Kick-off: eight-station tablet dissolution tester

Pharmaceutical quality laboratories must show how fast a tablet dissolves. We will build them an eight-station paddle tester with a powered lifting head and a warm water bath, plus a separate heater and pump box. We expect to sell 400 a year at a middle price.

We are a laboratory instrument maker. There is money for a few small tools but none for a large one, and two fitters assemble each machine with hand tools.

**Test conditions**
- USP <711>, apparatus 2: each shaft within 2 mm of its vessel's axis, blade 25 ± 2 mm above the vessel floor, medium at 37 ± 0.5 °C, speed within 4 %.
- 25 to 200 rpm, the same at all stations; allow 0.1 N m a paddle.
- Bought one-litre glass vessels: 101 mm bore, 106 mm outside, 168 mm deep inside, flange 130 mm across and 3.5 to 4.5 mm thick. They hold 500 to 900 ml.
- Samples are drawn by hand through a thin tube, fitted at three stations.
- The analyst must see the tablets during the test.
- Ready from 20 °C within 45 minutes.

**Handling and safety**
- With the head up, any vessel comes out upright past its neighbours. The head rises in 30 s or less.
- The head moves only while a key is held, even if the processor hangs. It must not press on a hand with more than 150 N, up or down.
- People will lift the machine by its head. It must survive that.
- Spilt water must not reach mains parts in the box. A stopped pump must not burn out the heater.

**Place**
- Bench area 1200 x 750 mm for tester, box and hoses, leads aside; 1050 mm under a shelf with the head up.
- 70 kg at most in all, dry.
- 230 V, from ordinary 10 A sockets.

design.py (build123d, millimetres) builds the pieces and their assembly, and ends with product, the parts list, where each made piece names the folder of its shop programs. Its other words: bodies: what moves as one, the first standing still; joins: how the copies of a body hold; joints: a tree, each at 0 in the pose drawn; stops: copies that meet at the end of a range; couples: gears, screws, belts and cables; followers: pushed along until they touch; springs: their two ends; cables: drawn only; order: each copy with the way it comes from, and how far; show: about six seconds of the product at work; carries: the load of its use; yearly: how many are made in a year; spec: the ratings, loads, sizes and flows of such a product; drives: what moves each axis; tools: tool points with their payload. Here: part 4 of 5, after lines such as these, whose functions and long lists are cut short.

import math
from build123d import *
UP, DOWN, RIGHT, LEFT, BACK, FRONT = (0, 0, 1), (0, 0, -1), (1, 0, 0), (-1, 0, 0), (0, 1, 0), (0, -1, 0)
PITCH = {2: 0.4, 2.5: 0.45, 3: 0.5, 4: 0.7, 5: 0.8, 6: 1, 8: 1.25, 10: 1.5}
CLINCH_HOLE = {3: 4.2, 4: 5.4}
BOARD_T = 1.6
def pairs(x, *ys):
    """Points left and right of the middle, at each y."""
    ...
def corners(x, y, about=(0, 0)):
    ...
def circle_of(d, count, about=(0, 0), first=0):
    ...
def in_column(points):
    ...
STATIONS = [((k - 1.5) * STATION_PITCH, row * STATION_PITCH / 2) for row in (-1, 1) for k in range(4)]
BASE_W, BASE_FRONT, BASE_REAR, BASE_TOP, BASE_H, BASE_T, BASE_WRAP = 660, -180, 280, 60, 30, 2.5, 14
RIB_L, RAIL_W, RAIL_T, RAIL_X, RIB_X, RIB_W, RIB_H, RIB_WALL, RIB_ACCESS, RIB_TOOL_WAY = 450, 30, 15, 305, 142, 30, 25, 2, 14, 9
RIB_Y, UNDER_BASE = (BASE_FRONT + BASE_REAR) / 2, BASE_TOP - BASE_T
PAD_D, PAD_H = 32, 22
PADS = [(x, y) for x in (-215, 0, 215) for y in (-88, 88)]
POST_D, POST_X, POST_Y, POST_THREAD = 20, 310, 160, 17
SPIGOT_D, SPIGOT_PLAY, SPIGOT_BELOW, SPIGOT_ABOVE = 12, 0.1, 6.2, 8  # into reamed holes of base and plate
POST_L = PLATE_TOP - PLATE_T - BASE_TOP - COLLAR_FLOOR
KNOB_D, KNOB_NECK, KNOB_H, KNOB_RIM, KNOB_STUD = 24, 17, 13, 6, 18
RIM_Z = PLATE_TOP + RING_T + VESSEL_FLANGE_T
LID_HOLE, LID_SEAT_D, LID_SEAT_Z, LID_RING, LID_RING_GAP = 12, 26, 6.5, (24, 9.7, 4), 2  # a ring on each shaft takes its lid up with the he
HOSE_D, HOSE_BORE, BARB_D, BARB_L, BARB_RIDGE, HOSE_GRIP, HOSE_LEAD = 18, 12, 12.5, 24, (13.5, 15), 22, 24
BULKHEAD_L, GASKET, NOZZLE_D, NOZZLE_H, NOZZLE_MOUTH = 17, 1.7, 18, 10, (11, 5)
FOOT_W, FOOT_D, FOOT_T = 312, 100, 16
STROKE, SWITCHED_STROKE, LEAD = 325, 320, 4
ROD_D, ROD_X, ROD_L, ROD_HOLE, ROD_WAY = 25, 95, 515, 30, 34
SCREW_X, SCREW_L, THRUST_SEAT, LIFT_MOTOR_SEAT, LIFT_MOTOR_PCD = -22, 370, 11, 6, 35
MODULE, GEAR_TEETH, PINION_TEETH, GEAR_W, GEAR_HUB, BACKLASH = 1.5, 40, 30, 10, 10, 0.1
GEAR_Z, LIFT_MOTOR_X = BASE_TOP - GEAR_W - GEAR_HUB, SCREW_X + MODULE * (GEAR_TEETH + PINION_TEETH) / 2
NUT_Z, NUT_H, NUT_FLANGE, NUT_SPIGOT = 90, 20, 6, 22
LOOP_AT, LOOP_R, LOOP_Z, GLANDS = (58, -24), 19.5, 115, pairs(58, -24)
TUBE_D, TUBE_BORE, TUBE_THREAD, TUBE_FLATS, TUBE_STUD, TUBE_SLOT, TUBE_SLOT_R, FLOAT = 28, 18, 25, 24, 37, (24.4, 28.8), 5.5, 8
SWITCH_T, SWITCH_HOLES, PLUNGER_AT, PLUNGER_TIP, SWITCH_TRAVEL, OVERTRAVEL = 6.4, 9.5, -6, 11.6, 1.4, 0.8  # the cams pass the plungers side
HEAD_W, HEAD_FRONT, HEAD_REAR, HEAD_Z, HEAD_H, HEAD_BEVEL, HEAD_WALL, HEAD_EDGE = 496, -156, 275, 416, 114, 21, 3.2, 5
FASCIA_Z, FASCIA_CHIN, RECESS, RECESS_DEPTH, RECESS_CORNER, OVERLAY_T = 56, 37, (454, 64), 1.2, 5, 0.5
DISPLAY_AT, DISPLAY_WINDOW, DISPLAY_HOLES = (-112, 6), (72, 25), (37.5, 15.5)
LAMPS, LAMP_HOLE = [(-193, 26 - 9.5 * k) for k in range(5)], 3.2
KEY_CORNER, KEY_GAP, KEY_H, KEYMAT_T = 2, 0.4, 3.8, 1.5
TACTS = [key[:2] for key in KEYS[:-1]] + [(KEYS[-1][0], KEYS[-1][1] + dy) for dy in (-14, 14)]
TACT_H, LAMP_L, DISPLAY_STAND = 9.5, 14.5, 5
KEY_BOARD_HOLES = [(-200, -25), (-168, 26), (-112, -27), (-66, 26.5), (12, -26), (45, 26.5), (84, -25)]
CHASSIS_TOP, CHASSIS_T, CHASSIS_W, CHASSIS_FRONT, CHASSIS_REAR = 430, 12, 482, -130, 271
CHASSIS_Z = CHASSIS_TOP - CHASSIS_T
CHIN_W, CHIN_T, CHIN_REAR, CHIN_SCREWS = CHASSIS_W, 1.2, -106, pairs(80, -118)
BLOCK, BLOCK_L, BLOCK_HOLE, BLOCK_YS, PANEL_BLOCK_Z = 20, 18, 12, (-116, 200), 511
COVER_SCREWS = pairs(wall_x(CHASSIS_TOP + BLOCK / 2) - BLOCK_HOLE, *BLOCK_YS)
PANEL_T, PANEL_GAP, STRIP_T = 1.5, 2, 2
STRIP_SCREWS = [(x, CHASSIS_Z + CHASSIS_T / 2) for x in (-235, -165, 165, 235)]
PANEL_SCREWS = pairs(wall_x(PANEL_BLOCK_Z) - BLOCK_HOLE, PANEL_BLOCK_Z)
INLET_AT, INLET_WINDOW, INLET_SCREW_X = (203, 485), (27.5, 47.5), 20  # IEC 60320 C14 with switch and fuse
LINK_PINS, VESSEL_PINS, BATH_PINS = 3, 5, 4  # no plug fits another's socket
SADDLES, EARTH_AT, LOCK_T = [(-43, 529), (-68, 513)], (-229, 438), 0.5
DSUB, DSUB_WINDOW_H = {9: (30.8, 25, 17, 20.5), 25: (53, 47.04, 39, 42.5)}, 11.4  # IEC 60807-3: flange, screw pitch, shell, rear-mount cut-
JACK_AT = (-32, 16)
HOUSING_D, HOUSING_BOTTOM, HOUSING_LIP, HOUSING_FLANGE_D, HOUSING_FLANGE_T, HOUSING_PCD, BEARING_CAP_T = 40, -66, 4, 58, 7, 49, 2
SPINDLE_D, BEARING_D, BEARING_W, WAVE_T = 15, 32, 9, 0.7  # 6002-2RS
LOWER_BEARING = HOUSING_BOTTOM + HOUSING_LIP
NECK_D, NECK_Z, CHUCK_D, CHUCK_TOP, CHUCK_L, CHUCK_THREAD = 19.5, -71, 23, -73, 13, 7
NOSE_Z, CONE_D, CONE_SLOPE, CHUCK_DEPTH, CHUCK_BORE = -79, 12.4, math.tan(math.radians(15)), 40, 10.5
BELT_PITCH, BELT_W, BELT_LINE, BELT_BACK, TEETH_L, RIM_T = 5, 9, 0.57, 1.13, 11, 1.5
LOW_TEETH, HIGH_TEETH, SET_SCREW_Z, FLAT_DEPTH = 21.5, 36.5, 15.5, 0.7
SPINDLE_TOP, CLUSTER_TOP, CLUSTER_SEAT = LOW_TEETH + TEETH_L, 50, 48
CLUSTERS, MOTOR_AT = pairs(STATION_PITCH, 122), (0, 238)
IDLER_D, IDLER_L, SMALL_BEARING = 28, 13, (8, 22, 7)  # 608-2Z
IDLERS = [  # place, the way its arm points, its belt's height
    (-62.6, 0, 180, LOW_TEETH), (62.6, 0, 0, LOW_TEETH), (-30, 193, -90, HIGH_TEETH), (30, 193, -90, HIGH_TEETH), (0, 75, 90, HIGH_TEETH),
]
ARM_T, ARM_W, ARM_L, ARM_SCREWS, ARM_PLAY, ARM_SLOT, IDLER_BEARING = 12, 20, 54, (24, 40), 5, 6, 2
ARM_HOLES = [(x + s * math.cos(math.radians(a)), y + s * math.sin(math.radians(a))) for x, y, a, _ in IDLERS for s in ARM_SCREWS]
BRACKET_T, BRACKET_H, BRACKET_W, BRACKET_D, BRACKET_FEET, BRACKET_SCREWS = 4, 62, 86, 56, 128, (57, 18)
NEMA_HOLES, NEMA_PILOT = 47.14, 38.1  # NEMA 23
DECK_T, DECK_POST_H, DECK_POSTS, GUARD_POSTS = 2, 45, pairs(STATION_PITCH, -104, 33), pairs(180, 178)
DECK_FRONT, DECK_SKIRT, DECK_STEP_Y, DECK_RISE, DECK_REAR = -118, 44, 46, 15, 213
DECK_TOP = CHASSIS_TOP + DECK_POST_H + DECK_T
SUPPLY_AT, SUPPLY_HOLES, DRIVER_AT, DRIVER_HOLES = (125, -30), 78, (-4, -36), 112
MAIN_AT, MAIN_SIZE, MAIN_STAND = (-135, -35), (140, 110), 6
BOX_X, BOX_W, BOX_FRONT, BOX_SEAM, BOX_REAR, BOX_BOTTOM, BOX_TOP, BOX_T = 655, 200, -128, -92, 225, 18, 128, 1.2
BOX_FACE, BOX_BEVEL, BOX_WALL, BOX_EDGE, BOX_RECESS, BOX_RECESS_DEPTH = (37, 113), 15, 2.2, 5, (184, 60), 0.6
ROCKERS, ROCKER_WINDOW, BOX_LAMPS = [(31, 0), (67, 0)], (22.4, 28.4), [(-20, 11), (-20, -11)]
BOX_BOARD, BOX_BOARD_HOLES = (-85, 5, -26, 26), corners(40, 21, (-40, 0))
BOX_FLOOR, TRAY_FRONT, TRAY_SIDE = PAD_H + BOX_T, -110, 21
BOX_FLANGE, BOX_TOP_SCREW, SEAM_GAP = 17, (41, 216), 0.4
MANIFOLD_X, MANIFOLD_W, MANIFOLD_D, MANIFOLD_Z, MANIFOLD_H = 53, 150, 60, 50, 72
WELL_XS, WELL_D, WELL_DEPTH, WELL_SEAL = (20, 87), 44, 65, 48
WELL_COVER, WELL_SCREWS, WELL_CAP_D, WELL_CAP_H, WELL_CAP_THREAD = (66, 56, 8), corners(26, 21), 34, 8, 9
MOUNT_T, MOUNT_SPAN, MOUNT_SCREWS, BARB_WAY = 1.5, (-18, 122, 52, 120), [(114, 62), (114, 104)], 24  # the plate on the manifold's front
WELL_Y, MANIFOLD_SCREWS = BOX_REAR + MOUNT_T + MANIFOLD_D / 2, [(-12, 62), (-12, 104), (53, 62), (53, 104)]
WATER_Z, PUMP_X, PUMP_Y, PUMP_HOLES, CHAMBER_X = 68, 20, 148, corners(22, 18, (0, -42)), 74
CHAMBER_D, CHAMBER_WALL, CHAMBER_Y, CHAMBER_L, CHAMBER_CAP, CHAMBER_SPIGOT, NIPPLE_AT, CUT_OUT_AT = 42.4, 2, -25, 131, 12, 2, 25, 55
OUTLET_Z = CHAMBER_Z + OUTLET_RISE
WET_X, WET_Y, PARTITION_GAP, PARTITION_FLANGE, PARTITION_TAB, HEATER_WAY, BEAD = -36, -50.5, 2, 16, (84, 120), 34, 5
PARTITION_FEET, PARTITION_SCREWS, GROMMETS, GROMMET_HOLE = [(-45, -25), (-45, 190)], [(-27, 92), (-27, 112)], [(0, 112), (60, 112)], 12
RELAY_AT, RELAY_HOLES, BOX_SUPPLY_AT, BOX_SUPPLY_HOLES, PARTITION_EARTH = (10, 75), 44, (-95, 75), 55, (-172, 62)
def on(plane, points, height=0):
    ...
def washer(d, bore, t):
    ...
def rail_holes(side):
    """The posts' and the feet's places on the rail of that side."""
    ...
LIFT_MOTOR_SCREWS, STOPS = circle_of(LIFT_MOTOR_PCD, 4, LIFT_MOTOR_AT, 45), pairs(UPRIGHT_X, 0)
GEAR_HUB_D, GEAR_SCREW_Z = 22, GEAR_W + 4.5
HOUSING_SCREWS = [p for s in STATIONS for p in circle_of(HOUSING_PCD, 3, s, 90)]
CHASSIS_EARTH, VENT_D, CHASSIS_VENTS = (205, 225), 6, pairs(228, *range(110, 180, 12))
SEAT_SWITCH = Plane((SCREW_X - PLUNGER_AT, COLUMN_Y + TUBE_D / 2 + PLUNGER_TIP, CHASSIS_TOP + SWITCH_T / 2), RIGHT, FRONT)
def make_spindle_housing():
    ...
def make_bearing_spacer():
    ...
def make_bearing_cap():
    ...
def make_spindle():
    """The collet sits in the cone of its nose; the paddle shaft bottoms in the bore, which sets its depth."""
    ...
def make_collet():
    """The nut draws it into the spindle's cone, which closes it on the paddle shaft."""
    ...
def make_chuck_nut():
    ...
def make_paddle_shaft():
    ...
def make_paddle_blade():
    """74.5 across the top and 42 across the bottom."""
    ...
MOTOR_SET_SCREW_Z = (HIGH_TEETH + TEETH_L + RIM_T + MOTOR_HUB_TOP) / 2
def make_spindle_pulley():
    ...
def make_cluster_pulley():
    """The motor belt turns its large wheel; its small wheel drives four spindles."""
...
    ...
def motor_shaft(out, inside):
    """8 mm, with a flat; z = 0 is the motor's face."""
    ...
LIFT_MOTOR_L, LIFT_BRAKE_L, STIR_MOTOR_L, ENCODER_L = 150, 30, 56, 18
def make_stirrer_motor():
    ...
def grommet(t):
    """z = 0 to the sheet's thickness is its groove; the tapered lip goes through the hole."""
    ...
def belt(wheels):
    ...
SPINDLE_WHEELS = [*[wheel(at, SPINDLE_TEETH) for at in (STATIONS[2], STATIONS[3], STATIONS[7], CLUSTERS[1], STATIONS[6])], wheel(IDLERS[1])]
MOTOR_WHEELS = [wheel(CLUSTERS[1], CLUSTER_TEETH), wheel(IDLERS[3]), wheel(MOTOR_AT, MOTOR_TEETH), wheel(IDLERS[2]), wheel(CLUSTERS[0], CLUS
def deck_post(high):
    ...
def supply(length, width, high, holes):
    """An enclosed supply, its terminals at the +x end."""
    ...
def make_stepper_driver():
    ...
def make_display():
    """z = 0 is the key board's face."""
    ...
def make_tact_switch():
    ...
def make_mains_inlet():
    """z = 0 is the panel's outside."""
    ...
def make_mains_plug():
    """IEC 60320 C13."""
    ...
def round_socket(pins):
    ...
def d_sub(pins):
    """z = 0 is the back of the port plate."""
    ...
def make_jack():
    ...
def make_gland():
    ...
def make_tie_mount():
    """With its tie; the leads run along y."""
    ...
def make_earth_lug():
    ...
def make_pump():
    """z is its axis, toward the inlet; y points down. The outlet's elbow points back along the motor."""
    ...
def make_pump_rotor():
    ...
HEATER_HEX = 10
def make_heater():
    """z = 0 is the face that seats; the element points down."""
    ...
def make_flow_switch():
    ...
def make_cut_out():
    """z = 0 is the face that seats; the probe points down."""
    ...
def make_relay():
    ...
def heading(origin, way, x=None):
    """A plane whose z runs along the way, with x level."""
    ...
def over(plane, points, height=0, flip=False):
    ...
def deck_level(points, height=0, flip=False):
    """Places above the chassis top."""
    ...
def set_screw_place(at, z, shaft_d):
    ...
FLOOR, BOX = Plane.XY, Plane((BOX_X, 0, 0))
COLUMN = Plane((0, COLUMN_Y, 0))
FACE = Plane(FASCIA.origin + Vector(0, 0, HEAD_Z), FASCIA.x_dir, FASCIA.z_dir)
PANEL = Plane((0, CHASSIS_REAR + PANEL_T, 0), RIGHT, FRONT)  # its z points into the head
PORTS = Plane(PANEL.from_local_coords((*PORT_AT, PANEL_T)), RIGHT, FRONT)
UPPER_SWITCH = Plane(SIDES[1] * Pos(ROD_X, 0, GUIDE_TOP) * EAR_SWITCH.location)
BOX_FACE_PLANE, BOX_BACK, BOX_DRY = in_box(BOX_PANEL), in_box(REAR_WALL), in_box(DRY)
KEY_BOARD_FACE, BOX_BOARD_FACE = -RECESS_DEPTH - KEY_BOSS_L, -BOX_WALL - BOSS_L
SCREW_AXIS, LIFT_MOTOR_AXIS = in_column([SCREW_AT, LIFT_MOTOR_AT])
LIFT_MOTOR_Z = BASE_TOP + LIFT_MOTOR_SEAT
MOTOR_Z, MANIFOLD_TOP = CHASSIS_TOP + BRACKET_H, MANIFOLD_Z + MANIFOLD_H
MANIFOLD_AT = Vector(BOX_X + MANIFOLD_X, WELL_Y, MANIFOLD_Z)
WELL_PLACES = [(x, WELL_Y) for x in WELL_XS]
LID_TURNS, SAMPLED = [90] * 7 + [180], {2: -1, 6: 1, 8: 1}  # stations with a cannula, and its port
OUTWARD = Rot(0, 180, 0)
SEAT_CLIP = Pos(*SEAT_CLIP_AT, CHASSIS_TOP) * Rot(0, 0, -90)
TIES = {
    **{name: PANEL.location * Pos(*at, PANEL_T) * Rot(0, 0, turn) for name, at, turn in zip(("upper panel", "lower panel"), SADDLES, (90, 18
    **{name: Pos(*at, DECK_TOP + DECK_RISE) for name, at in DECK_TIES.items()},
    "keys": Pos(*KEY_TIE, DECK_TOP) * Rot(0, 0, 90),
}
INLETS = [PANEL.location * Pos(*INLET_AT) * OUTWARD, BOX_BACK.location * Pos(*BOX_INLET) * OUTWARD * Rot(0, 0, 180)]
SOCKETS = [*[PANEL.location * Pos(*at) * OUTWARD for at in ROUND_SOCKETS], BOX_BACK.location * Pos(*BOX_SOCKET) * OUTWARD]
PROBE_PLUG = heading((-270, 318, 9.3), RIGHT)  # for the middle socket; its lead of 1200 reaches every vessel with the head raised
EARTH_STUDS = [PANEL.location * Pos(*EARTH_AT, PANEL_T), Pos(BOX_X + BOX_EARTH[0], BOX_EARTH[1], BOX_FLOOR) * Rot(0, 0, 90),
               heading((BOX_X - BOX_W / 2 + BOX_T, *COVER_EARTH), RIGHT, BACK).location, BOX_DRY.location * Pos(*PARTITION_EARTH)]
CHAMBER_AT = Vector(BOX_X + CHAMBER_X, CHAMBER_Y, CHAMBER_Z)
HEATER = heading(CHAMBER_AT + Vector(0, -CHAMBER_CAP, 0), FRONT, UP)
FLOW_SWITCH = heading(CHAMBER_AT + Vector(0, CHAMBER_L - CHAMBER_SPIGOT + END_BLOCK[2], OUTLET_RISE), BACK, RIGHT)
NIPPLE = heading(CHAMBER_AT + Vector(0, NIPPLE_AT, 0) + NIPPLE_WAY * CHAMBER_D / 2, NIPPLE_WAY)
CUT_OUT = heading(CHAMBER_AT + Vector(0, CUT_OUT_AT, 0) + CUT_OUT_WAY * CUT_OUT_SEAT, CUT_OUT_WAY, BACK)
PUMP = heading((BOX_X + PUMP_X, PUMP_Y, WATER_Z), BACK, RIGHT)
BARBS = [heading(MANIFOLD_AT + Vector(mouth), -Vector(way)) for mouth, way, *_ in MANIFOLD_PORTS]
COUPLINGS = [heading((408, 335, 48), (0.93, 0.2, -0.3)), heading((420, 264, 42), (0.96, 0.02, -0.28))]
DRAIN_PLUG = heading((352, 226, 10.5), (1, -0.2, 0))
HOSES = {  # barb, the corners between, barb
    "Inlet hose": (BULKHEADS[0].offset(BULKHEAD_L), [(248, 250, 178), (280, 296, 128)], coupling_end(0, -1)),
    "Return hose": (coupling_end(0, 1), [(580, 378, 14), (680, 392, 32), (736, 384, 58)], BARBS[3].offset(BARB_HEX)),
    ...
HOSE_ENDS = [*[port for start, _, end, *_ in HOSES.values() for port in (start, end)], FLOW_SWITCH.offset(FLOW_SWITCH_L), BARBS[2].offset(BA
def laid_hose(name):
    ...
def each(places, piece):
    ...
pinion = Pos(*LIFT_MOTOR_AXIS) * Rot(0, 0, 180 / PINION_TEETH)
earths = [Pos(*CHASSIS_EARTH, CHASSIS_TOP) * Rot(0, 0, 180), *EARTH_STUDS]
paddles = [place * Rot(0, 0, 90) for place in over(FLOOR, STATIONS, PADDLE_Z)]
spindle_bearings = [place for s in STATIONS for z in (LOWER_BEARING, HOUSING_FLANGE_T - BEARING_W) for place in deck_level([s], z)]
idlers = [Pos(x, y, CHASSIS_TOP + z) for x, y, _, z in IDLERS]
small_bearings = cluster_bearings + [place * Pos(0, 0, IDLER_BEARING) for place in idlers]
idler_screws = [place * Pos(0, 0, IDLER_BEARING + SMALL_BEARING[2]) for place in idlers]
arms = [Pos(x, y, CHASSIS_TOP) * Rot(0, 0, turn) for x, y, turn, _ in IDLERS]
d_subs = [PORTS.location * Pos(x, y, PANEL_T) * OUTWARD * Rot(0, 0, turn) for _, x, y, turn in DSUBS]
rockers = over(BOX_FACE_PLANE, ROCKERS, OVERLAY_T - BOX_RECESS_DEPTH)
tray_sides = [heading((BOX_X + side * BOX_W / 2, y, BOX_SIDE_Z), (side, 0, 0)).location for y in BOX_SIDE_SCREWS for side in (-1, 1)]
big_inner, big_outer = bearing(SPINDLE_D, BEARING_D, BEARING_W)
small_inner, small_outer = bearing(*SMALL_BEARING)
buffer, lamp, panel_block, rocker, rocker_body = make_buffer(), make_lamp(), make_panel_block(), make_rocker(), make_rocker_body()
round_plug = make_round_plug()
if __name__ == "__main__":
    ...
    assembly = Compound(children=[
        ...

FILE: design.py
        *each(deck_level(in_column(GLANDS)), make_gland()),  # Cable gland
        *each(deck_level(STATIONS), make_spindle_housing()),  # Spindle housing
        *each(spindle_bearings, big_inner),  # Spindle bearing inner ring
        *each(spindle_bearings, big_outer),  # Spindle bearing outer ring
        *each(deck_level(STATIONS, LOWER_BEARING + BEARING_W), make_bearing_spacer()),  # Bearing spacer
        *each(deck_level(STATIONS, HOUSING_FLANGE_T), make_bearing_cap()),  # Bearing cap
        *each(deck_level(HOUSING_SCREWS, HOUSING_FLANGE_T + BEARING_CAP_T), cap_screw(4, 16)),  # Housing screw
        *each(deck_level(STATIONS), make_spindle()),  # Spindle
        *each(deck_level(STATIONS, HOUSING_FLANGE_T), washer(20, 15.3, WAVE_T)),  # Wave washer
        *each(deck_level(STATIONS), make_spindle_pulley()),  # Spindle pulley
        *each([*[set_screw_place(s, CHASSIS_TOP + SET_SCREW_Z, SPINDLE_D) for s in STATIONS], set_screw_place(MOTOR_AT, CHASSIS_TOP + MOTOR_SET_SCREW_Z, 8), set_screw_place(SCREW_AXIS, GEAR_Z + GEAR_SCREW_Z, 10),
               pinion * set_screw_place((0, 0), GEAR_Z + GEAR_SCREW_Z, 8)], set_screw(4, 6)),  # Set screw
        *each(deck_level(STATIONS, NOSE_Z), make_collet()),  # Collet
        *each(deck_level(STATIONS, CHUCK_TOP), make_chuck_nut()),  # Chuck nut
        *each(paddles, make_paddle_shaft()),  # Paddle shaft
        *each(paddles, make_paddle_blade()),  # Paddle blade
        *each(deck_level(CLUSTERS), make_cluster_pillar()),  # Cluster pillar
        *each(deck_level(CLUSTERS), make_cluster_pulley()),  # Cluster pulley
        *each(deck_level(CLUSTERS, LOW_TEETH + SMALL_BEARING[2]), make_cluster_spacer()),  # Cluster spacer
        *each(deck_level(CLUSTERS, CLUSTER_SEAT), cap_screw(8, 60)),  # Cluster axle
        *each(small_bearings, small_inner),  # Pulley bearing inner ring
        *each(small_bearings, small_outer),  # Pulley bearing outer ring
        *each(arms, make_idler_arm()),  # Idler arm
        *each(deck_level(ARM_HOLES, ARM_T), washer(10, 5.3, 1)),  # Arm washer
        *each(deck_level(ARM_HOLES, ARM_T + 1), cap_screw(5, 20)),  # Arm screw
        *each([arm * Pos(0, 0, ARM_T) for arm in arms[:2]], make_short_pillar()),  # Short pillar
        *each([arm * Pos(0, 0, ARM_T) for arm in arms[2:]], make_tall_pillar()),  # Tall pillar
        *each(idlers, make_idler()),  # Idler
        *each(idler_screws[:2], cap_screw(8, 30)),  # Short axle
        *each(idler_screws[2:], cap_screw(8, 45)),  # Tall axle
        *each([Pos(0, 0, CHASSIS_TOP + LOW_TEETH + TEETH_L / 2) * Rot(0, turn, 0) for turn in (180, 0)], belt(SPINDLE_WHEELS)),  # Spindle belt
        Pos(0, 0, CHASSIS_TOP + HIGH_TEETH + TEETH_L / 2) * belt(MOTOR_WHEELS),  # Motor belt-1
        Pos(*MOTOR_AT, CHASSIS_TOP) * make_motor_bracket(),  # Motor bracket-1
        *each(deck_level(corners(*BRACKET_SCREWS, MOTOR_AT), BRACKET_T) + over(FLOOR, corners(NEMA_HOLES / 2, NEMA_HOLES / 2, MOTOR_AT), MOTOR_Z + 5), cap_screw(4, 10)),  # Motor screw
        Pos(*MOTOR_AT, MOTOR_Z) * make_stirrer_motor(),  # Stirrer motor-1
        Pos(*MOTOR_AT, MOTOR_Z) * motor_shaft(24, STIR_MOTOR_L),  # Stirrer motor shaft-1
        Pos(*MOTOR_AT, CHASSIS_TOP) * make_motor_pulley(),  # Motor pulley-1
        *each(deck_level(DECK_POSTS), deck_post(DECK_POST_H)),  # Deck post
        *each(deck_level(GUARD_POSTS), deck_post(DECK_POST_H + DECK_RISE)),  # Guard post
        Pos(0, 0, DECK_TOP) * make_deck(),  # Deck-1
        *each(over(FLOOR, DECK_POSTS, DECK_TOP) + over(FLOOR, DRIVER_SCREWS, DECK_TOP + 3) + deck_level([CHASSIS_EARTH], LOCK_T + 1) + over(FLOOR, GUARD_POSTS, DECK_TOP + DECK_RISE), pan_screw(4, 8)),  # Deck screw
        *each(over(COLUMN, GLANDS, DECK_TOP + DECK_RISE - DECK_T), grommet(DECK_T)),  # Deck grommet
        Pos(*SUPPLY_AT, DECK_TOP) * supply(159, 97, 30, SUPPLY_HOLES),  # Power supply-1
        Pos(*DRIVER_AT, DECK_TOP) * make_stepper_driver(),  # Stepper driver-1
        *each(over(FLOOR, DRIVER_SCREWS, DECK_TOP - DECK_T, True), clinch_nut(4, 7.9, 2)),  # Driver nut
        *each(over(FLOOR, MAIN_SCREWS, DECK_TOP - DECK_T), washer(CLINCH_HOLE[3], 3, MAIN_STAND + DECK_T)),  # Board standoff
        Pos(*MAIN_AT, DECK_TOP + MAIN_STAND) * make_main_board(),  # Main board-1
        *each(over(FLOOR, MAIN_SCREWS, DECK_TOP + MAIN_STAND + BOARD_T) + over(FLOOR, SUPPLY_SCREWS, DECK_TOP - DECK_T, True), pan_screw(3, 6)),  # Board screw
        *each([*[tie * Pos(0, 0, -(PANEL_T if "panel" in name else DECK_T)) * OUTWARD for name, tie in TIES.items()], SEAT_CLIP * Pos(0, 0, 2)], pan_screw(3, 8)),  # Mount screw
        Pos(0, 0, CHASSIS_Z) * make_chin_strip(),  # Chin strip-1
        *each(over(FLOOR, CHIN_SCREWS, CHASSIS_Z - CHIN_T, True), button_screw(3, 8)),  # Chin screw
        PANEL.location * make_rear_panel(),  # Rear panel-1
        PANEL.location * Pos(0, STRIP_SCREWS[0][1], -STRIP_T) * make_rear_strip(),  # Rear strip-1
        *each(over(PANEL, STRIP_SCREWS, -STRIP_T, True) + [inlet * Pos(x, y, 3) for inlet in INLETS for x, y in pairs(INLET_SCREW_X, 0)], pan_screw(3, 10)),  # Rear screw
        *each(INLETS, make_mains_inlet()),  # Mains inlet
        *each([inlet * Pos(x, y, -t) * OUTWARD for inlet, t in zip(INLETS, (PANEL_T, BOX_T)) for x, y in pairs(INLET_SCREW_X, 0)], nut(3, 5.5, 2.4)),  # Inlet nut
        *each(INLETS, make_mains_plug()),  # Mains plug
        *each([SOCKETS[0], SOCKETS[3]], round_socket(LINK_PINS)),  # Round socket
        SOCKETS[1] * round_socket(VESSEL_PINS),  # Vessel socket-1
        SOCKETS[2] * round_socket(BATH_PINS),  # Bath socket-1
        *each([socket * Pos(0, 0, -t) * OUTWARD for socket, t in zip(SOCKETS, (PANEL_T, PANEL_T, PANEL_T, BOX_T))], nut(16, 19, 3)),  # Socket nut
        *each([SOCKETS[0], SOCKETS[3]], round_plug),  # Round plug
        PROBE_PLUG.location * round_plug,  # Vessel plug-1
        SOCKETS[2] * round_plug,  # Bath plug-1
        PORTS.location * make_port_plate(),  # Port plate-1
        *each(d_subs[:2], d_sub(25)),  # Parallel socket
        *each(d_subs[2:], d_sub(9)),  # Serial socket
        *each(over(PORTS, JACK_SCREWS, 0, True), hex_bolt(3, 6, 4.8, 4.5)),  # Jack screw
        PORTS.location * Pos(*JACK_AT) * OUTWARD * make_jack(),  # Signal jack-1
        PORTS.location * Pos(*JACK_AT, PANEL_T) * nut(8, 11, 2),  # Jack nut-1
        *each(TIES.values(), make_tie_mount()),  # Tie mount
        *each(earths, washer(8, 4.3, LOCK_T)),  # Toothed washer
        *each([place * Pos(0, 0, LOCK_T) for place in earths], make_earth_lug()),  # Earth lug
        *each([stud * Pos(0, 0, LOCK_T + 1) for stud in EARTH_STUDS], nut(4, 7, 3.2)),  # Earth nut
        *each([stud * Pos(0, 0, -t) * OUTWARD for stud, t in zip(EARTH_STUDS, (PANEL_T, BOX_T, BOX_T, BOX_T))], pan_screw(4, 8)),  # Earth screw
        Pos(0, 0, HEAD_Z) * make_head_cover(),  # Head cover-1
        *each([Pos(x, y, CHASSIS_TOP + BLOCK / 2) * Rot(0, 0, 180 * (x < 0)) * Pos(BLOCK_HOLE, 0, 0) for x, y in COVER_SCREWS], make_cover_block()),  # Cover block
        *each([*[Pos(x, CHASSIS_REAR - BLOCK / 2, z) * Rot(0, 0, 180 * (x < 0)) * Pos(BLOCK_HOLE, 0, 0) for x, z in PANEL_SCREWS],
               *[Pos(BOX_X + x, y, BOX_FLOOR + BLOCK / 2) * Rot(0, 180 * (x < 0), 0) * Rot(90, 0, 0) * Pos(BLOCK_HOLE, 0, 0) for x, y in BOX_BLOCK_SCREWS]], panel_block),  # Panel block
        *each(over(FLOOR, COVER_SCREWS[:2], CHASSIS_Z - CHIN_T, True) + over(FLOOR, COVER_SCREWS[2:], CHASSIS_Z, True), button_screw(4, 25)),  # Cover screw
        *each(over(PANEL, PANEL_SCREWS, 0, True) + over(BOX, BOX_BLOCK_SCREWS, PAD_H, True) + over(BOX_BACK, MANIFOLD_SCREWS, BOX_T) + over(BOX_BACK, MOUNT_SCREWS), pan_screw(4, 12)),  # Panel screw
        FACE.offset(-RECESS_DEPTH).location * make_overlay_spacer(),  # Overlay spacer-1
        FACE.offset(OVERLAY_T - RECESS_DEPTH).location * make_overlay(),  # Overlay-1
        FACE.offset(OVERLAY_T - RECESS_DEPTH - KEY_H).location * make_keymat(),  # Keymat-1
        *each(over(FACE, KEY_BOARD_HOLES, KEY_BOARD_FACE), make_key_boss()),  # Key boss
        *each(over(BOX_FACE_PLANE, BOX_BOARD_HOLES, BOX_BOARD_FACE), make_board_boss()),  # Board boss
        FACE.offset(KEY_BOARD_FACE - BOARD_T).location * make_key_board(),  # Key board-1
        *each(over(FACE, KEY_BOARD_HOLES, KEY_BOARD_FACE - BOARD_T, True) + over(BOX_FACE_PLANE, BOX_BOARD_HOLES, BOX_BOARD_FACE - BOARD_T, True), pan_screw(2.9, 9.5, [(0, -9.5), (0.3, -9.5), (1.45, -7.2)])),  # Boss screw
        FACE.location * Pos(*DISPLAY_AT, KEY_BOARD_FACE) * make_display(),  # Display-1
        *each(over(FACE, corners(*DISPLAY_HOLES, DISPLAY_AT), KEY_BOARD_FACE - BOARD_T, True), pan_screw(2.5, 6)),  # Display screw
        *each(over(FACE, TACTS, KEY_BOARD_FACE), make_tact_switch()),  # Key switch
        *each(over(FACE, LAMPS, KEY_BOARD_FACE) + over(BOX_FACE_PLANE, BOX_LAMPS, BOX_BOARD_FACE), lamp),  # Lamp
        BOX.location * make_box_tray(),  # Box tray-1
        BOX.location * make_box_cover(),  # Box cover-1
        BOX.location * make_box_fascia(),  # Box fascia-1
        BOX.location * make_fascia_lap(),  # Fascia lap-1
        BOX.location * make_lap_seal(),  # Lap seal-1
        BOX_FACE_PLANE.offset(-BOX_RECESS_DEPTH).location * make_box_overlay(),  # Box overlay-1
        BOX_FACE_PLANE.offset(BOX_BOARD_FACE - BOARD_T).location * make_heater_board(),  # Heater board-1
        rockers[0] * rocker_body,  # Heater switch-1
        rockers[0] * rocker,  # Heater rocker-1
        rockers[1] * rocker_body,  # Power switch-1
        rockers[1] * rocker,  # Power rocker-1
        BOX.location * make_box_partition(),  # Box partition-1
        BOX.location * make_partition_bead(),  # Partition bead-1
        BOX.location * make_partition_seal(),  # Partition seal-1
        *each([heading((BOX_X + x, WET_Y, z), FRONT).location for x, z in GROMMETS], grommet(BOX_T)),  # Grommet
        *each(tray_sides + over(BOX, [BOX_TOP_SCREW], BOX_TOP) + over(BOX, PARTITION_FEET, PAD_H, True) + over(BOX_BACK, PARTITION_SCREWS, 0, True) + over(BOX_DRY, BOX_SUPPLY_SCREWS, -BOX_T, True), pan_screw(3, 6)),  # Box screw
        *each(over(BOX, BOX_M4, PAD_H, True) + over(BOX_DRY, RELAY_SCREWS, -BOX_T, True), pan_screw(4, 6)),  # Floor screw
        BOX_DRY.location * Pos(*BOX_SUPPLY_AT) * supply(78, 51, 28, BOX_SUPPLY_HOLES),  # Pump supply-1
        BOX_DRY.location * Pos(*RELAY_AT) * make_relay(),  # Solid-state relay-1
        PUMP.location * make_pump(),  # Pump-1
        PUMP.location * make_pump_rotor(),  # Pump rotor-1
        Pos(CHAMBER_AT) * make_chamber_tube(),  # Chamber tube-1
        HEATER.offset(-CHAMBER_CAP).location * make_chamber_head(),  # Chamber head-1
        FLOW_SWITCH.location * make_chamber_end(),  # Chamber end-1
        NIPPLE.location * make_chamber_nipple(),  # Chamber nipple-1
        CUT_OUT.location * make_cut_out_boss(),  # Cut-out boss-1
        Pos(BOX_X + CHAMBER_X, SADDLE_Y, BOX_FLOOR) * make_chamber_saddle(),  # Chamber saddle-1
        HEATER.location * make_heater(),  # Heater-1
        HEATER.offset(HEATER_HEX).location * washer(41, 32, 5),  # Heater washer-1

        FLOW_SWITCH.location * make_flow_switch(),  # Flow switch-1
        CUT_OUT.location * make_cut_out(),  # Thermal cut-out-1
        Pos(MANIFOLD_AT) * make_manifold(),  # Manifold-1
        BOX_BACK.offset(-MOUNT_T).location * make_manifold_plate(),  # Manifold plate-1
        *each(over(BOX, WELL_PLACES, MANIFOLD_TOP - SEAL_GROOVE[1] / 2), o_ring(WELL_SEAL, 2)),  # Well seal
        *each(over(BOX, WELL_PLACES, MANIFOLD_TOP), make_well_cover()),  # Well cover
        *each(over(BOX, [(MANIFOLD_X + x, WELL_Y + y) for x, y in WELL_COVER_SCREWS], MANIFOLD_TOP + WELL_COVER[2]), flat_screw(4, 16)),  # Well screw
        *each(over(BOX, WELL_PLACES, MANIFOLD_TOP + WELL_COVER[2] - SEAL_GROOVE[1] / 2), o_ring(21, 2)),  # Cap seal
        *each(over(BOX, WELL_PLACES, MANIFOLD_TOP + WELL_COVER[2]), make_well_cap()),  # Well cap
        *each([place.location for place in BARBS], make_hose_barb()),  # Hose barb
        *each([place.location for place in COUPLINGS], make_coupling()),  # Hose coupling
        DRAIN_PLUG.location * make_drain_plug(),  # Drain plug-1
        laid_hose("Inlet hose"),  # Inlet hose-1
        laid_hose("Return hose"),  # Return hose-1
        laid_hose("Outlet hose"),  # Outlet hose-1
        laid_hose("Suction hose"),  # Suction hose-1
        laid_hose("Drain hose"),  # Drain hose-1
        laid_hose("Pump hose"),  # Pump hose-1
        *each([Pos(), Pos(CHAMBER_X - PUMP_X, 0, OUTLET_Z - WATER_Z)], laid_hose("Link hose")),  # Link hose
        *each([end.offset(9).location for end in HOSE_ENDS], make_hose_clip()),  # Hose clip
    ])


# ---------------------------------------------------------------- product


def copies(name, first, last=None):
    """copies("Pin", 4) are Pin-1 to Pin-4; copies("Pin", 3, 4) are Pin-3 and Pin-4."""
    return [f"{name}-{k}" for k in (range(first, last + 1) if last else range(1, first + 1))]


def thread(male, d, start, end, pitch=None):
    spot = lambda p: list(p) if isinstance(p, tuple) else [0, 0, p]
    return {"male": male, "d": d, "pitch": pitch or PITCH[d], "from": spot(start), "to": spot(end)}


def sockets(d, points, z0, z1):
    return [thread(False, d, (x, y, z0), (x, y, z1)) for x, y in points]


def unit(name, finish, material, grams, *threads, **words):
    return {"bought": name, "finish": finish, "material": material, "grams": grams, **({"threads": list(threads)} if threads else {}), **words}


WHITE, SHELL, GREY, BLACK, STEEL, ALLOY = "#e6e2d8 paint", "#e6e2d8 plastic", "#a9a8a2 paint", "black plastic", "stainless steel", "aluminium"
AL, MILD, SHEET, INOX, WET = "aluminium 6061-T6", "mild steel S235", "steel DC01", "stainless steel 304", "stainless steel 316"
MADE = {
    (MILD, WHITE): ["Base tray", "Base rail", "Base rib"],
    (SHEET, WHITE): ["Column cover", "Column sleeve", "Chin strip", "Rear panel", "Rear strip", "Port plate", "Box tray", "Box cover", "Manifold plate"],
    ("galvanised steel DX51D", "zinc steel"): ["Gear guard", "Box partition"],
    (MILD, "zinc steel"): ["Bush cap", "Bearing cap", "Motor bracket", "Push tube", "Keeper"],
    ("spring steel", "steel"): ["Lift spring"],
    (AL, WHITE): ["Post", "Post collar", "Vessel plate", "Column foot"],
    (AL, GREY): ["Spindle housing"],
    (AL, ALLOY): ["Upright", "Guide block", "Bush spacer", "Rod socket", "Cable post", "Chassis", "Bearing spacer", "Spindle pulley", "Cluster pulley", "Motor pulley", "Cluster pillar", "Short pillar", "Tall pillar",
                  "Cluster spacer", "Idler", "Idler arm"],
    ("aluminium 5052-H32", ALLOY): ["Deck"],
    ("steel C45", "blackened steel"): ["Lift gear", "Lift pinion"],
    ("stainless steel 303", STEEL): ["Plate knob", "Spindle", "Rod cap"],
    (WET, STEEL): ["Paddle shaft", "Paddle blade"],
    (INOX, STEEL): ["Chamber tube", "Chamber head", "Chamber end", "Chamber nipple", "Cut-out boss", "Chamber saddle"],
    ("acrylic", "clear"): ["Bath", "Port pad"],
    ("acetal (POM)", SHELL): ["Vessel peg", "Well cap", "Inlet nozzle"],
    ("acetal (POM)", "#70757a plastic"): ["Centring ring", "Probe holder"],
    ("acetal (POM)", BLACK): ["Chuck nut", "Collet"],
    ("PP", SHELL): ["Lid", "Manifold", "Well cover"],
    ("ABS V0", SHELL): ["Head cover", "Box fascia", "Fascia lap"],
    ("ABS", SHELL): ["Column cap", "Cover block", "Panel block", "Board boss", "Key boss"],
    ("PET", "#bdbcb6 plastic"): ["Overlay spacer", "Box overlay"],
    ("PET", "clear"): ["Overlay"],
    ("silicone", "#7fa3a0 plastic"): ["Keymat"],
    ("FR4", "green plastic"): ["Main board", "Key board", "Heater board"],
}
MADE_THREADS = {
    "Chassis": [thread(False, 12, (*at, 0), (*at, -CHASSIS_T), 1.5) for at in in_column(GLANDS)],
    "Column foot": sockets(6, STOPS, 0, FOOT_T), "Base rail": sockets(10, [at[:2] for at in rail_holes(1)[1]], 0, -RAIL_T),
    "Post": [thread(False, 8, -SPIGOT_BELOW, POST_THREAD - SPIGOT_BELOW), thread(False, 8, POST_L + SPIGOT_ABOVE, POST_L + SPIGOT_ABOVE - POST_THREAD)],
    "Plate knob": [thread(True, 8, -3, -KNOB_STUD)], "Inlet nozzle": [thread(True, 20, 1.3, BULKHEAD_L, 1.5)],
    "Spindle": [thread(True, 16, CHUCK_TOP, NOSE_Z, 1)], "Chuck nut": [thread(False, 16, 0, -CHUCK_THREAD, 1)],
    "Well cap": [thread(True, 20, -2, -WELL_CAP_THREAD, 1.5)], "Well cover": [thread(False, 20, 0, WELL_COVER[2] - SEAL_GROOVE[1], 1.5)],
}
STANDARD = {
    "ISO4762 M2x10": ["Switch screw"], "ISO4762 M3x16": ["Sleeve screw"], "ISO4762 M4x10": ["Motor screw", "Keeper screw"], "ISO4762 M4x16": ["Housing screw", "Cable post screw"], "ISO4762 M5x20": ["Arm screw"],
    "ISO4762 M5x16": ["Socket screw", "Frame screw"], "ISO4762 M5x25": ["Chassis screw"], "ISO4762 M6x14": ["Column bolt"], "ISO4762 M8x20": ["Rod screw"], "ISO4762 M8x30": ["Short axle", "Post screw"],
    "ISO4762 M8x45": ["Tall axle"], "ISO4762 M8x60": ["Cluster axle"], "ISO7380 M3x8": ["Chin screw"], "ISO7380 M4x8": ["Bush cap screw"], "ISO7380 M4x12": ["Lift motor screw"], "ISO7380 M4x25": ["Cover screw"],
    "ISO10642 M4x16": ["Well screw"], "ISO7045 M2.5x6": ["Display screw"], "ISO7045 M3x6": ["Board screw", "Box screw"], "ISO7045 M3x8": ["Column screw", "Mount screw"],
    "ISO7045 M3x10": ["Rear screw", "Guard screw"], "ISO7045 M4x6": ["Floor screw"], "ISO7045 M4x8": ["Deck screw", "Earth screw"], "ISO7045 M4x12": ["Panel screw"], "TAPPING 2.9x9.5": ["Boss screw"],
    "ISO4017 M6x16": ["Stop bolt"], "ISO4026 M3x6": ["Cap screw"], "ISO4026 M4x6": ["Set screw"], "ISO4026 M4x8": ["Holder screw"], "ISO4032 M3": ["Inlet nut"], "ISO4032 M4": ["Earth nut"], "ISO4032 M6": ["Pad nut"],
    "ISO4035 M6": ["Stop nut"], "ISO4035 M10": ["Foot nut"], "ISO7089 M5": ["Arm washer"], "DIN6799 8": ["Gear clip"], "GLAND M12": ["Cable gland"], "ISO2338 5x16": ["Dowel"],
    "CLINCH M3": ["Clinch nut"], "CLINCH M4": ["Driver nut"], "STANDOFF M3x8": ["Board standoff"], "ORING 48x2": ["Well seal"], "ORING 21x2": ["Cap seal"],
    "BEARING 6002": ["Spindle bearing inner ring", "Spindle bearing outer ring"], "BEARING 608": ["Pulley bearing inner ring", "Pulley bearing outer ring"],
    "BEARING 6000": ["Screw bearing inner ring", "Screw bearing outer ring"],
}
LIMIT = "micro switch V4, 250 V 5 A, changeover, with sprung ball-ended plunger"
LEAD_SCREW, THRUST = "lead screw Tr16x4 with flanged bronze nut, end machined", "thrust ball bearing 51100, 10 x 24 x 9"
LIFT_MOTOR, STIR_MOTOR = "geared DC motor 24 V 30 W, 300 rpm, 1 N m, with spring-applied brake 24 V 6 W that holds 1 N m at the shaft", "stepper motor NEMA 23, 24 V 2.8 A 1.2 N m, with encoder"
PUMP_UNIT, AMBER, RED = "magnetic-drive pump with brushless motor 24 V 20 W, 10 l/min", "rocker switch 2-pole 250 V 16 A, amber", "rocker switch 2-pole 250 V 16 A, red"
UNITS = {
    "Levelling foot": unit("levelling foot M10 x 40", BLACK, MILD, 45, thread(True, 10, 18, UNDER_BASE - 1.5)),
    "Rubber pad": unit("buffer 32 x 22 with M6 stud, EPDM 70 Shore A", "black rubber", "rubber EPDM", 30, thread(True, 6, 0, -10)),
    "Bulkhead": unit("tank connector M20 x 1.5 with barb for 12 mm hose", SHELL, "PP", 8, thread(True, 20, 0, BULKHEAD_L, 1.5)),
    "Bulkhead gasket": unit("flat gasket 20 x 28 x 2, EPDM", "black rubber", "rubber EPDM", 1),
    "Bulkhead nut": unit("back nut M20 x 1.5", SHELL, "PP", 2, thread(False, 20, 0, 6, 1.5)),
    "Vessel": unit("USP dissolution vessel 1000 ml, borosilicate", "clear", "glass", 340),
    "Peg screw": unit("shoulder screw 5 x 7, M4, low head", STEEL, INOX, 2.7, thread(True, 4, 0, -6.5)),
    "Peg washer": unit("wave spring 5.3 x 8, free height 7.5, 15 N at 4.5", STEEL, "stainless spring steel 301", 0.3),
    "Lid ring": unit("silicone washer 9.7 x 24 x 4, 60 Shore A", SHELL, "silicone", 1.7),
    "Sampling cannula": unit("sampling cannula 3 x 150, bent, with Luer hub", STEEL, WET, 7),
    "Cannula stopper": unit("cannula stopper for an 8 mm port, silicone", "#3c3c3c plastic", "silicone", 4.6),
    "Bath probe": unit("temperature probe Pt100, 4 x 150", STEEL, WET, 30),
    "Vessel probe": unit("temperature probe Pt100, 3 x 120, with handle", STEEL, WET, 12),
    "Linear bearing": unit("linear ball bearing LM25UU", "steel", "bearing steel 100Cr6", 220),
    "Guide rod": unit(f"hardened and ground shaft 25 h6 x {ROD_L}, ends tapped M8", "chrome", "hardened shaft steel", 1970, thread(False, 8, 0, -20), thread(False, 8, -ROD_L, 20 - ROD_L)),
    "Spring collar": unit("slit clamp collar 28 x 48 x 15, with its screw", "blackened steel", "steel C45", 135),
    "Cable clip": unit("cable clamp for 5 mm cable", SHELL, "PA6", 0.5),
    "Grommet": unit("push-in grommet for a 12 mm hole, bore 8", "black rubber", "rubber EPDM", 0.6),
    "Deck grommet": unit("push-in grommet for a 12 mm hole in 2 mm sheet, bore 8", "black rubber", "rubber EPDM", 0.7),
    "Lap seal": unit("self-adhesive EPDM foam tape 10 x 2, cut to length", "black rubber", "foam", 1.2),
    "Partition seal": unit("self-adhesive EPDM foam tape 10 x 3, cut and butted", "black rubber", "foam", 2.2),
    "Heater washer": unit("EPDM foam washer 32 x 41 x 5", "black rubber", "foam", 0.4),
    "Partition bead": unit("silicone sealant, neutral cure, as a 5 mm bead", "grey rubber", "silicone", 15),
    "Thrust bearing seat": unit(THRUST, "steel", "bearing steel 100Cr6", 12),
    "Thrust bearing washer": unit(THRUST, "steel", "bearing steel 100Cr6", 8),
    "Lead screw": unit(LEAD_SCREW, "steel", "steel C45", 470),
    "Lead nut": unit(LEAD_SCREW, "bronze", "phosphor bronze", 160, thread(True, 22, NUT_H, NUT_H + NUT_SPIGOT, 1.5)),
    "Lift motor": unit(LIFT_MOTOR, "zinc steel", MILD, 800, *sockets(4, circle_of(LIFT_MOTOR_PCD, 4, first=45), 0, 8)),
    "Lift motor shaft": unit(LIFT_MOTOR, "steel", "steel C45", 22),
    "Limit switch": unit(LIMIT, BLACK, "PBT-GF30", 2), "Switch plunger": unit(LIMIT, "red plastic", "PBT-GF30", 0.05),
    "Junction block": unit("terminal block 4-way 24 V 6 A", SHELL, "PA6", 10),
    "Wave washer": unit("wave washer 15.3 x 20, free height 1.6", "blackened steel", "spring steel", 0.4),
    "Spindle belt": unit("timing belt HTD 725-5M-9", "black rubber", "rubber CR", 26),
    "Motor belt": unit("timing belt HTD 990-5M-9", "black rubber", "rubber CR", 36),
    "Stirrer motor": unit(STIR_MOTOR, "black paint", MILD, 750),
    "Stirrer motor shaft": unit(STIR_MOTOR, "steel", "steel C45", 32),
    **{name: unit(f"hexagon spacer M4 x {high}, male and female", "brass", "brass C360", grams, thread(True, 4, 0, -6), thread(False, 4, high, high - 9))
       for name, high, grams in (("Deck post", DECK_POST_H, 16), ("Guard post", DECK_POST_H + DECK_RISE, 21))},
    "Power supply": unit("enclosed power supply 230 V to 24 V 6.5 A 150 W", ALLOY, AL, 480, *sockets(3, pairs(SUPPLY_HOLES / 2, 0), 0, 6)),
    "Pump supply": unit("enclosed power supply 230 V to 24 V 1.1 A 25 W", ALLOY, AL, 200, *sockets(3, pairs(BOX_SUPPLY_HOLES / 2, 0), 0, 6)),
    "Stepper driver": unit("stepper driver 24 V 4.2 A", "black paint", AL, 280),
    "Mains inlet": unit("IEC 60320 C14 inlet 250 V 10 A with switch and fuse", BLACK, "PA6 V0", 30),
    "Mains plug": unit("IEC 60320 C13 plug of the mains lead, 250 V 10 A, with moulded strain relief", BLACK, "PVC", 30),
    **{name: unit(f"panel connector GX16, {pins} pins", "chrome", "zinc", 10, thread(True, 16, 9, -8, 1)) for name, pins in (("Round socket", LINK_PINS), ("Vessel socket", VESSEL_PINS), ("Bath socket", BATH_PINS))},
    "Socket nut": unit("panel nut M16 x 1", "chrome", "brass C360", 3, thread(False, 16, 0, 3, 1)),
    **{name: unit(f"cable connector GX16, {pins} pins, with cord clamp", "chrome", "zinc", 16, thread(False, 16, 3, 9, 1)) for name, pins in (("Round plug", LINK_PINS), ("Vessel plug", VESSEL_PINS), ("Bath plug", BATH_PINS))},
    "Parallel socket": unit("D-sub 25 socket with ribbon terminals", STEEL, MILD, 12, *sockets(3, pairs(DSUB[25][1] / 2, 0), 0, -5)),
    "Serial socket": unit("D-sub 9 socket with ribbon terminals", STEEL, MILD, 6, *sockets(3, pairs(DSUB[9][1] / 2, 0), 0, -5)),
    "Jack screw": unit("D-sub screw lock M3", "chrome", "brass C360", 1, thread(True, 3, 0, -6)),
    "Signal jack": unit("panel jack 3.5 mm", BLACK, "PA6", 3, thread(True, 8, 0, -9, 0.75)),
    "Jack nut": unit("panel nut M8 x 0.75", "chrome", "brass C360", 1, thread(False, 8, 0, 2, 0.75)),
    "Tie mount": unit("cable tie mount M3, with its tie", SHELL, "PA6", 1.5, thread(False, 3, 0, 7.5)),
    "Toothed washer": unit("toothed lock washer DIN 6797 A4.3", "zinc steel", "spring steel", 0.14),
    "Earth lug": unit("ring terminal M4", "tin", "copper", 1),
    "Display": unit("LCD module 16 x 2, 5 V 0.2 W, on spacers", "#26323c plastic", "FR4", 35, *sockets(2.5, corners(*DISPLAY_HOLES), 0, DISPLAY_STAND + BOARD_T)),
    "Key switch": unit("tactile switch 6 x 6 x 9.5, 12 V 50 mA", BLACK, "PA6", 0.4),
    "Lamp": unit("LED 3 mm 2 V 10 mA on a spacer", "#5c7a4a plastic", "PC", 0.3),
    "Heater switch": unit(AMBER, BLACK, "PA6 V0", 10), "Heater rocker": unit(AMBER, "#d98a3a plastic", "PC", 2),
    "Power switch": unit(RED, BLACK, "PA6 V0", 10), "Power rocker": unit(RED, "#c0281e plastic", "PC", 2),
    "Solid-state relay": unit("solid-state relay 230 V 10 A on its heat sink, input 24 V, with terminal cover", BLACK, AL, 190, *sockets(4, [(0, side * RELAY_HOLES / 2) for side in (-1, 1)], 0, 7)),
    "Pump": unit(PUMP_UNIT, BLACK, "PPS-GF40", 420, *[thread(False, 4, (x, WATER_Z - BOX_FLOOR, z), (x, WATER_Z - BOX_FLOOR - 7, z)) for x, z in PUMP_HOLES]),
    "Pump rotor": unit(PUMP_UNIT, BLACK, "PPS-GF40", 40),
    "Heater": unit("screw-in immersion heater 230 V 1000 W, M30 x 1.5, with its seal", STEEL, WET, 260, thread(True, 30, 0, -12, 1.5)),
    "Flow switch": unit("reed flow switch 24 V 0.5 A, M16 x 1.5, with its seal", BLACK, "PP", 25, thread(True, 16, 0, -10, 1.5)),
    "Thermal cut-out": unit("immersion thermal cut-out 55 C, 250 V 10 A, manual reset, probe M10 x 1 with its seal, potted with its leads", STEEL, WET, 24, thread(True, 10, 0, -10, 1)),
    "Hose barb": unit("hose barb M16 x 1.5 for 12 mm hose, with its seal", SHELL, "PP", 5, thread(True, 16, 0, -BARB_THREAD, 1.5)),
    "Hose coupling": unit("quick coupling for 12 mm hose", "#c9c9c4 plastic", "PP", 25),
    "Drain plug": unit("hose plug 12 mm", "#c9c9c4 plastic", "PP", 6),
    "Hose clip": unit("worm-drive hose clip 12-20", STEEL, INOX, 6),
    **{name: {"bought": f"silicone hose 12 x 18, cut as {name.lower()}", "finish": "clear", "material": "silicone"} for name in HOSES},
}
folder = lambda name: name.lower().replace(" ", "_").replace("-", "_")
PIECES = {
    **{name: {"folder": folder(name), "material": material, "finish": finish, **({"threads": MADE_THREADS[name]} if name in MADE_THREADS else {})} for (material, finish), names in MADE.items() for name in names},
    **{name: {"bought": standard} for standard, names in STANDARD.items() for name in names},
    **UNITS,
}
PIECES["Collet"]["flexible"] = True

EIGHT = range(1, len(STATIONS) + 1)
SAMPLERS = {k: [f"Cannula stopper-{n}", f"Sampling cannula-{n}"] for n, k in enumerate(SAMPLED, 1)}
PULLEY_BEARINGS = {"cluster 1": (1, 2), "cluster 2": (3, 4), **{f"idler {k}": (k + 4,) for k in range(1, 6)}}
BODIES = {
    "frame": ["Base tray-1"],
    "push tube": ["Lead nut-1", "Push tube-1", "Spring collar-1", "Lift spring-1"],
    "head": [
        *[f"{name}-1" for name in (
            "Chassis", "Motor belt", "Motor bracket", "Stirrer motor", "Deck", "Power supply", "Stepper driver", "Main board", "Chin strip", "Rear panel", "Rear strip", "Mains inlet", "Mains plug",
            "Round socket", "Round plug", "Vessel socket", "Bath socket", "Bath plug", "Port plate", "Signal jack", "Jack nut", "Earth nut", "Earth screw", "Head cover", "Overlay", "Keymat", "Key board", "Display",
            "Overlay spacer", "Keeper")],
        *[name for kind, count in {
            "Upright": 2, "Guide block": 2, "Frame screw": 8, "Linear bearing": 4, "Bush spacer": 2, "Bush cap": 2, "Bush cap screw": 8, "Chassis screw": 6, "Limit switch": 2, "Switch screw": 4, "Cable gland": 2,
            "Column sleeve": 2, "Clinch nut": 4, "Sleeve screw": 4, "Spindle housing": 8, "Spindle bearing outer ring": 16, "Bearing spacer": 8,
            "Bearing cap": 8, "Housing screw": 24, "Cluster pillar": 2, "Cluster spacer": 2, "Cluster axle": 2, "Pulley bearing inner ring": 9, "Idler arm": 5, "Arm washer": 10, "Arm screw": 10, "Short pillar": 2,
            "Tall pillar": 3, "Short axle": 2, "Tall axle": 3, "Spindle belt": 2, "Motor screw": 8, "Deck post": 4, "Deck screw": 9, "Driver nut": 2, "Board standoff": 4, "Board screw": 6, "Mount screw": len(TIES) + 1, "Chin screw": 2,
            "Rear screw": 6, "Inlet nut": 2, "Socket nut": 3, "Parallel socket": 2, "Serial socket": 2, "Jack screw": 8, "Tie mount": len(TIES), "Cover block": 4, "Panel block": 2, "Earth lug": 2, "Toothed washer": 2,
            "Cover screw": 4, "Panel screw": 2, "Key boss": 7, "Boss screw": 7, "Display screw": 4, "Key switch": len(TACTS), "Lamp": len(LAMPS),
            "Keeper screw": 2, "Guard post": 2, "Deck grommet": 2}.items() for name in copies(kind, count)],
        *copies("Dowel", 3, 10), "Cable clip-2",
    ],
    "lift screw": ["Lead screw-1", "Screw bearing inner ring-1", "Thrust bearing washer-1", "Lift gear-1", "Gear clip-1", "Set screw-10"],
    "lift rotor": ["Lift motor shaft-1", "Lift pinion-1", "Set screw-11"],
    **{f"spindle {k}": [*[f"{name}-{k}" for name in ("Spindle", "Collet", "Chuck nut", "Paddle shaft", "Paddle blade", "Lid ring", "Spindle pulley", "Set screw", "Wave washer")], *copies("Spindle bearing inner ring", 2 * k - 1, 2 * k)] for k in EIGHT},
    **{f"lid {k}": [f"Lid-{k}", *SAMPLERS.get(k, [])] for k in EIGHT},
    **{body: [body.capitalize().replace("Cluster", "Cluster_pulley").replace(" ", "-").replace("_", " "), *[f"Pulley bearing outer ring-{k}" for k in rings]] for body, rings in PULLEY_BEARINGS.items()},
    "stirrer rotor": ["Stirrer motor shaft-1", "Motor pulley-1", "Set screw-9"],
    "seat switch": ["Switch plunger-1"],
    "upper limit": ["Switch plunger-2"],
    "pump rotor": ["Pump rotor-1"],
    "heater rocker": ["Heater rocker-1"],
    "power rocker": ["Power rocker-1"],
}


def joined(how, names, others):
    """Each of the names to one other, or each to its own."""
    return [[a, b, how] for a, b in zip(names, [others] * len(names) if isinstance(others, str) else others)]


twice = lambda names: [name for name in names for _ in range(2)]
HOSE_COPIES = [f"{name}-1" for name in HOSES] + ["Link hose-2"]
HOSE_BARBS = ["Inlet nozzle-1", "Hose coupling-1", "Hose coupling-1", "Hose barb-4", "Bulkhead-1", "Hose coupling-2", "Hose coupling-2", "Hose barb-1", "Bulkhead-2", "Drain plug-1",
              "Pump-1", "Chamber nipple-1", "Pump-1", "Hose barb-2", "Flow switch-1", "Hose barb-3"]
JOINS = [
    *joined("weld", copies("Base rail", 2) + copies("Base rib", 2), "Base tray-1"),
    *joined("weld", ["Column sleeve-1", "Port plate-1", *copies("Paddle blade", 8)], ["Column sleeve-2", "Rear panel-1", *copies("Paddle shaft", 8)]),
    *joined("weld", ["Chamber head-1", "Chamber end-1", "Chamber nipple-1", "Cut-out boss-1", "Chamber saddle-1"], "Chamber tube-1"),
    *joined("press", copies("Dowel", 10), twice(["Column foot-1", *copies("Guide block", 2), *copies("Upright", 2)])),
    ["Screw bearing outer ring-1", "Column foot-1", "press"],
    ["Spring collar-1", "Push tube-1", "clamp"],
    *joined("press", copies("Spindle bearing inner ring", 16)[1::2], copies("Spindle", 8)),
    *joined("press", copies("Pulley bearing outer ring", 9), twice(copies("Cluster pulley", 2)) + copies("Idler", 5)),
    *joined("press", copies("Clinch nut", 13), ["Column sleeve-2"] * 2 + ["Column sleeve-1"] * 2 + ["Box tray-1"] * 5 + ["Box partition-1"] * 4),
    *joined("press", copies("Driver nut", 2) + copies("Board standoff", 4), "Deck-1"),
    *joined("press", copies("Mains plug", 2), copies("Mains inlet", 2)),  # pushed in by hand and held by its contacts
    ["Port pad-1", "Bath-1", "glue"],
    *joined("glue", ["Overlay spacer-1", *copies("Cover block", 4), *copies("Panel block", 2), *copies("Key boss", 7)], "Head cover-1"),
    ["Overlay-1", "Overlay spacer-1", "glue"],
    *joined("glue", ["Box overlay-1", *copies("Panel block", 3, 4), *copies("Board boss", 4), "Fascia lap-1"], "Box fascia-1"),
    *joined("glue", ["Lap seal-1", "Partition seal-1", "Partition bead-1"], ["Fascia lap-1", "Box cover-1", "Box tray-1"]),
    *joined("rests", ["Bath-1"] * len(PADS), copies("Rubber pad", len(PADS))),
    *joined("rests", ["Vessel probe-1", "Bath probe-1"], ["Probe holder-1", "Vessel plate-1"]),
    *joined("press", copies("Lid ring", 8), copies("Paddle shaft", 8)),
    *[join for k, (stopper, cannula) in SAMPLERS.items() for join in joined("press", [stopper, cannula], [f"Lid-{k}", stopper])],
    *joined("press", twice(HOSE_COPIES), HOSE_BARBS),  # the hose is stretched over its barb
    # 1 N m on the chuck nut wedges the collet with some 280 N; it then holds about 110 N and 0.55 N m, against 2 N of paddle and 0.1 N m of stirring
    *joined("clamp", copies("Collet", 8), copies("Paddle shaft", 8)),
    *joined("clamp", copies("Hose clip", len(HOSE_ENDS)), twice(HOSE_COPIES)),
    *joined("solder", copies("Key switch", len(TACTS)) + copies("Lamp", 5), "Key board-1"),
    *joined("solder", copies("Lamp", 6, 7), "Heater board-1"),
    *joined("snap", ["Heater switch-1", "Power switch-1"], "Box fascia-1"),
    *joined("snap", copies("Grommet", 2), "Box partition-1"),
    *joined("snap", copies("Deck grommet", 2), "Deck-1"),
]


def hinge(name, on_body, at, axis=UP, **words):
    return {"name": name, "type": "hinge", "on": on_body, "moves": name, "at": list(at), "axis": list(axis), **words}


def slide(name, on_body, at, span, axis=UP, **words):
    return {"name": name, "type": "slide", "on": on_body, "moves": name, "at": list(at), "axis": list(axis), "range": span, **words}


ROCKER_PIVOTS = on(BOX_FACE_PLANE, ROCKERS, OVERLAY_T - BOX_RECESS_DEPTH)
JOINTS = [
    slide("lift", "frame", (*SCREW_AXIS, NUT_Z + NUT_H), [0, STROKE], moves="push tube"),
    slide("float", "push tube", (*SCREW_AXIS, CHASSIS_Z), [0, FLOAT], moves="head"),
    *[slide(f"lid {k}", "head", (*at, RIM_Z + LID_SEAT_Z), [-LID_RING_GAP, 0], lifts_off=True) for k, at in enumerate(STATIONS, 1)],
    slide("seat switch", "head", SEAT_SWITCH.from_local_coords((PLUNGER_AT, 0, 5)), [-OVERTRAVEL, SWITCH_TRAVEL], SEAT_SWITCH.z_dir),
    slide("upper limit", "head", UPPER_SWITCH.from_local_coords((PLUNGER_AT, 0, 5)), [-SWITCH_TRAVEL - OVERTRAVEL, 0], UPPER_SWITCH.z_dir),
    hinge("lift screw", "frame", (*SCREW_AXIS, BASE_TOP)),
    hinge("lift rotor", "frame", (*LIFT_MOTOR_AXIS, LIFT_MOTOR_Z)),
    *[hinge(f"spindle {k}", "head", (*at, CHASSIS_TOP)) for k, at in enumerate(STATIONS, 1)],
    *[hinge(f"cluster {k}", "head", (*at, CHASSIS_TOP + HIGH_TEETH)) for k, at in enumerate(CLUSTERS, 1)],
    *[hinge(f"idler {k}", "head", (x, y, CHASSIS_TOP + z + TEETH_L / 2)) for k, (x, y, _, z) in enumerate(IDLERS, 1)],
    hinge("stirrer rotor", "head", (*MOTOR_AT, MOTOR_Z)),
    hinge("pump rotor", "frame", PUMP.origin, BACK),
    *[hinge(f"{name.lower()} rocker", "frame", at, RIGHT, range=[0, 14], holds_by=[f"{name} rocker-1", f"{name} switch-1"]) for name, at in zip(("Heater", "Power"), ROCKER_PIVOTS)],
]


def belted(follows, drive, belt_copy, **words):
    pulley = lambda body: next(name for name in BODIES[body] if "pulley-" in name or name.startswith("Idler"))
    return {"follows": follows, "drive": drive, "between": [pulley(follows), pulley(drive)], "belt": belt_copy, **words}


COUPLES = [
    {"follows": "lift screw", "drive": "lift", "ratio": -360 / LEAD, "between": ["Lead screw-1", "Lead nut-1"], "unit": True},
    {"follows": "lift rotor", "drive": "lift screw", "ratio": -GEAR_TEETH / PINION_TEETH, "between": ["Lift pinion-1", "Lift gear-1"]},
    *[belted(body, "spindle 1", "Spindle belt-1") for body in ("spindle 2", "spindle 5", "spindle 6", "cluster 1")],
    *[belted(body, "cluster 1", "Motor belt-1") for body in ("stirrer rotor", "cluster 2")],
    *[belted(f"spindle {k}", "cluster 2", "Spindle belt-2") for k in (3, 4, 7, 8)],
    *[belted(f"idler {k}", f"cluster {k}", f"Spindle belt-{k}", crossed=True) for k in (1, 2)],
    *[belted(f"idler {k}", "cluster 1", "Motor belt-1", crossed=True) for k in (3, 4, 5)],
]


def put(names, way=None, travel=40, **words):
    return {"put": [names] if isinstance(names, str) else names, **({"from": [round(c, 5) for c in way], "travel": travel} if way else {}), **words}


def built(name, steps, way=None, travel=40, **words):
    """A group that is built aside and then put in."""
    return [{"group": name, "steps": steps}, put(f"@{name}", way, travel, **words)]


def rings(kind, k):
    return [f"{kind} bearing inner ring-{k}", f"{kind} bearing outer ring-{k}"]


def cartridge(k):
    return built(f"cartridge {k}", [
        put(f"Spindle housing-{k}"), put(rings("Spindle", 2 * k - 1), UP, 75), put(f"Bearing spacer-{k}", UP, 70), put(rings("Spindle", 2 * k), UP, 15), put(f"Bearing cap-{k}", UP, 10),
        put(f"Spindle-{k}", DOWN, 105), put(f"Collet-{k}", DOWN, 10), put(f"Chuck nut-{k}", DOWN, 15)], UP, 95)


def guide(k, way, switch=()):
    """Block and upright are dowelled; they slide down their rod as one."""
    return built(f"guide {k}", [
        put(f"Guide block-{k}"), put(f"Linear bearing-{2 * k - 1}", UP, 145), put(f"Bush spacer-{k}", UP, 85), put(f"Linear bearing-{2 * k}", UP, 65),
        put(f"Bush cap-{k}", UP, 10), put(copies("Bush cap screw", 4 * k - 3, 4 * k), UP, 15), *switch, put(copies("Dowel", 2 * k + 1, 2 * k + 2), way, 12),
        put(f"Upright-{k}", way, 15), put(copies("Frame screw", 4 * k - 3, 4 * k), way, 25), put(copies("Dowel", 2 * k + 5, 2 * k + 6), UP, 12)], UP, 480)


def paddle(k):
    """Ring and lid go on from the top of the shaft, before it is chucked."""
    sampler = [put(name, UP, travel) for name, travel in zip(SAMPLERS.get(k, []), (10, 105))]
    return built(f"paddle {k}", [put(f"Paddle shaft-{k}"), put(f"Paddle blade-{k}", DOWN, 25), put(f"Lid ring-{k}", UP, 115), put(f"Lid-{k}", UP, 115), *sampler], DOWN, 55)


def fitted_hose(k):
    """The k-th hose with its two clips."""
    return [put(HOSE_COPIES[k], in_place="threaded"), put(copies("Hose clip", 2 * k + 1, 2 * k + 2), along=HOSE_COPIES[k])]


OUT, IN, OFF_THE_HOSE = tuple(FACE.z_dir), tuple(-FACE.z_dir), [[0, -BARB_L - 2, 0], [0, 0, 110]]
# Set screws, peg screws, axles and the lead nut go in with threadlocker.
ORDER = [
    put("Base tray-1"), put(copies("Base rail", 2) + copies("Base rib", 2), DOWN),
    *[step for k in range(1, 5) for step in built(f"foot {k}", [put(f"Levelling foot-{k}"), put(f"Foot nut-{k}", UP, 20)], DOWN, 30)],
    put(copies("Rubber pad", 6), UP, 15), put(copies("Pad nut", 6), DOWN),
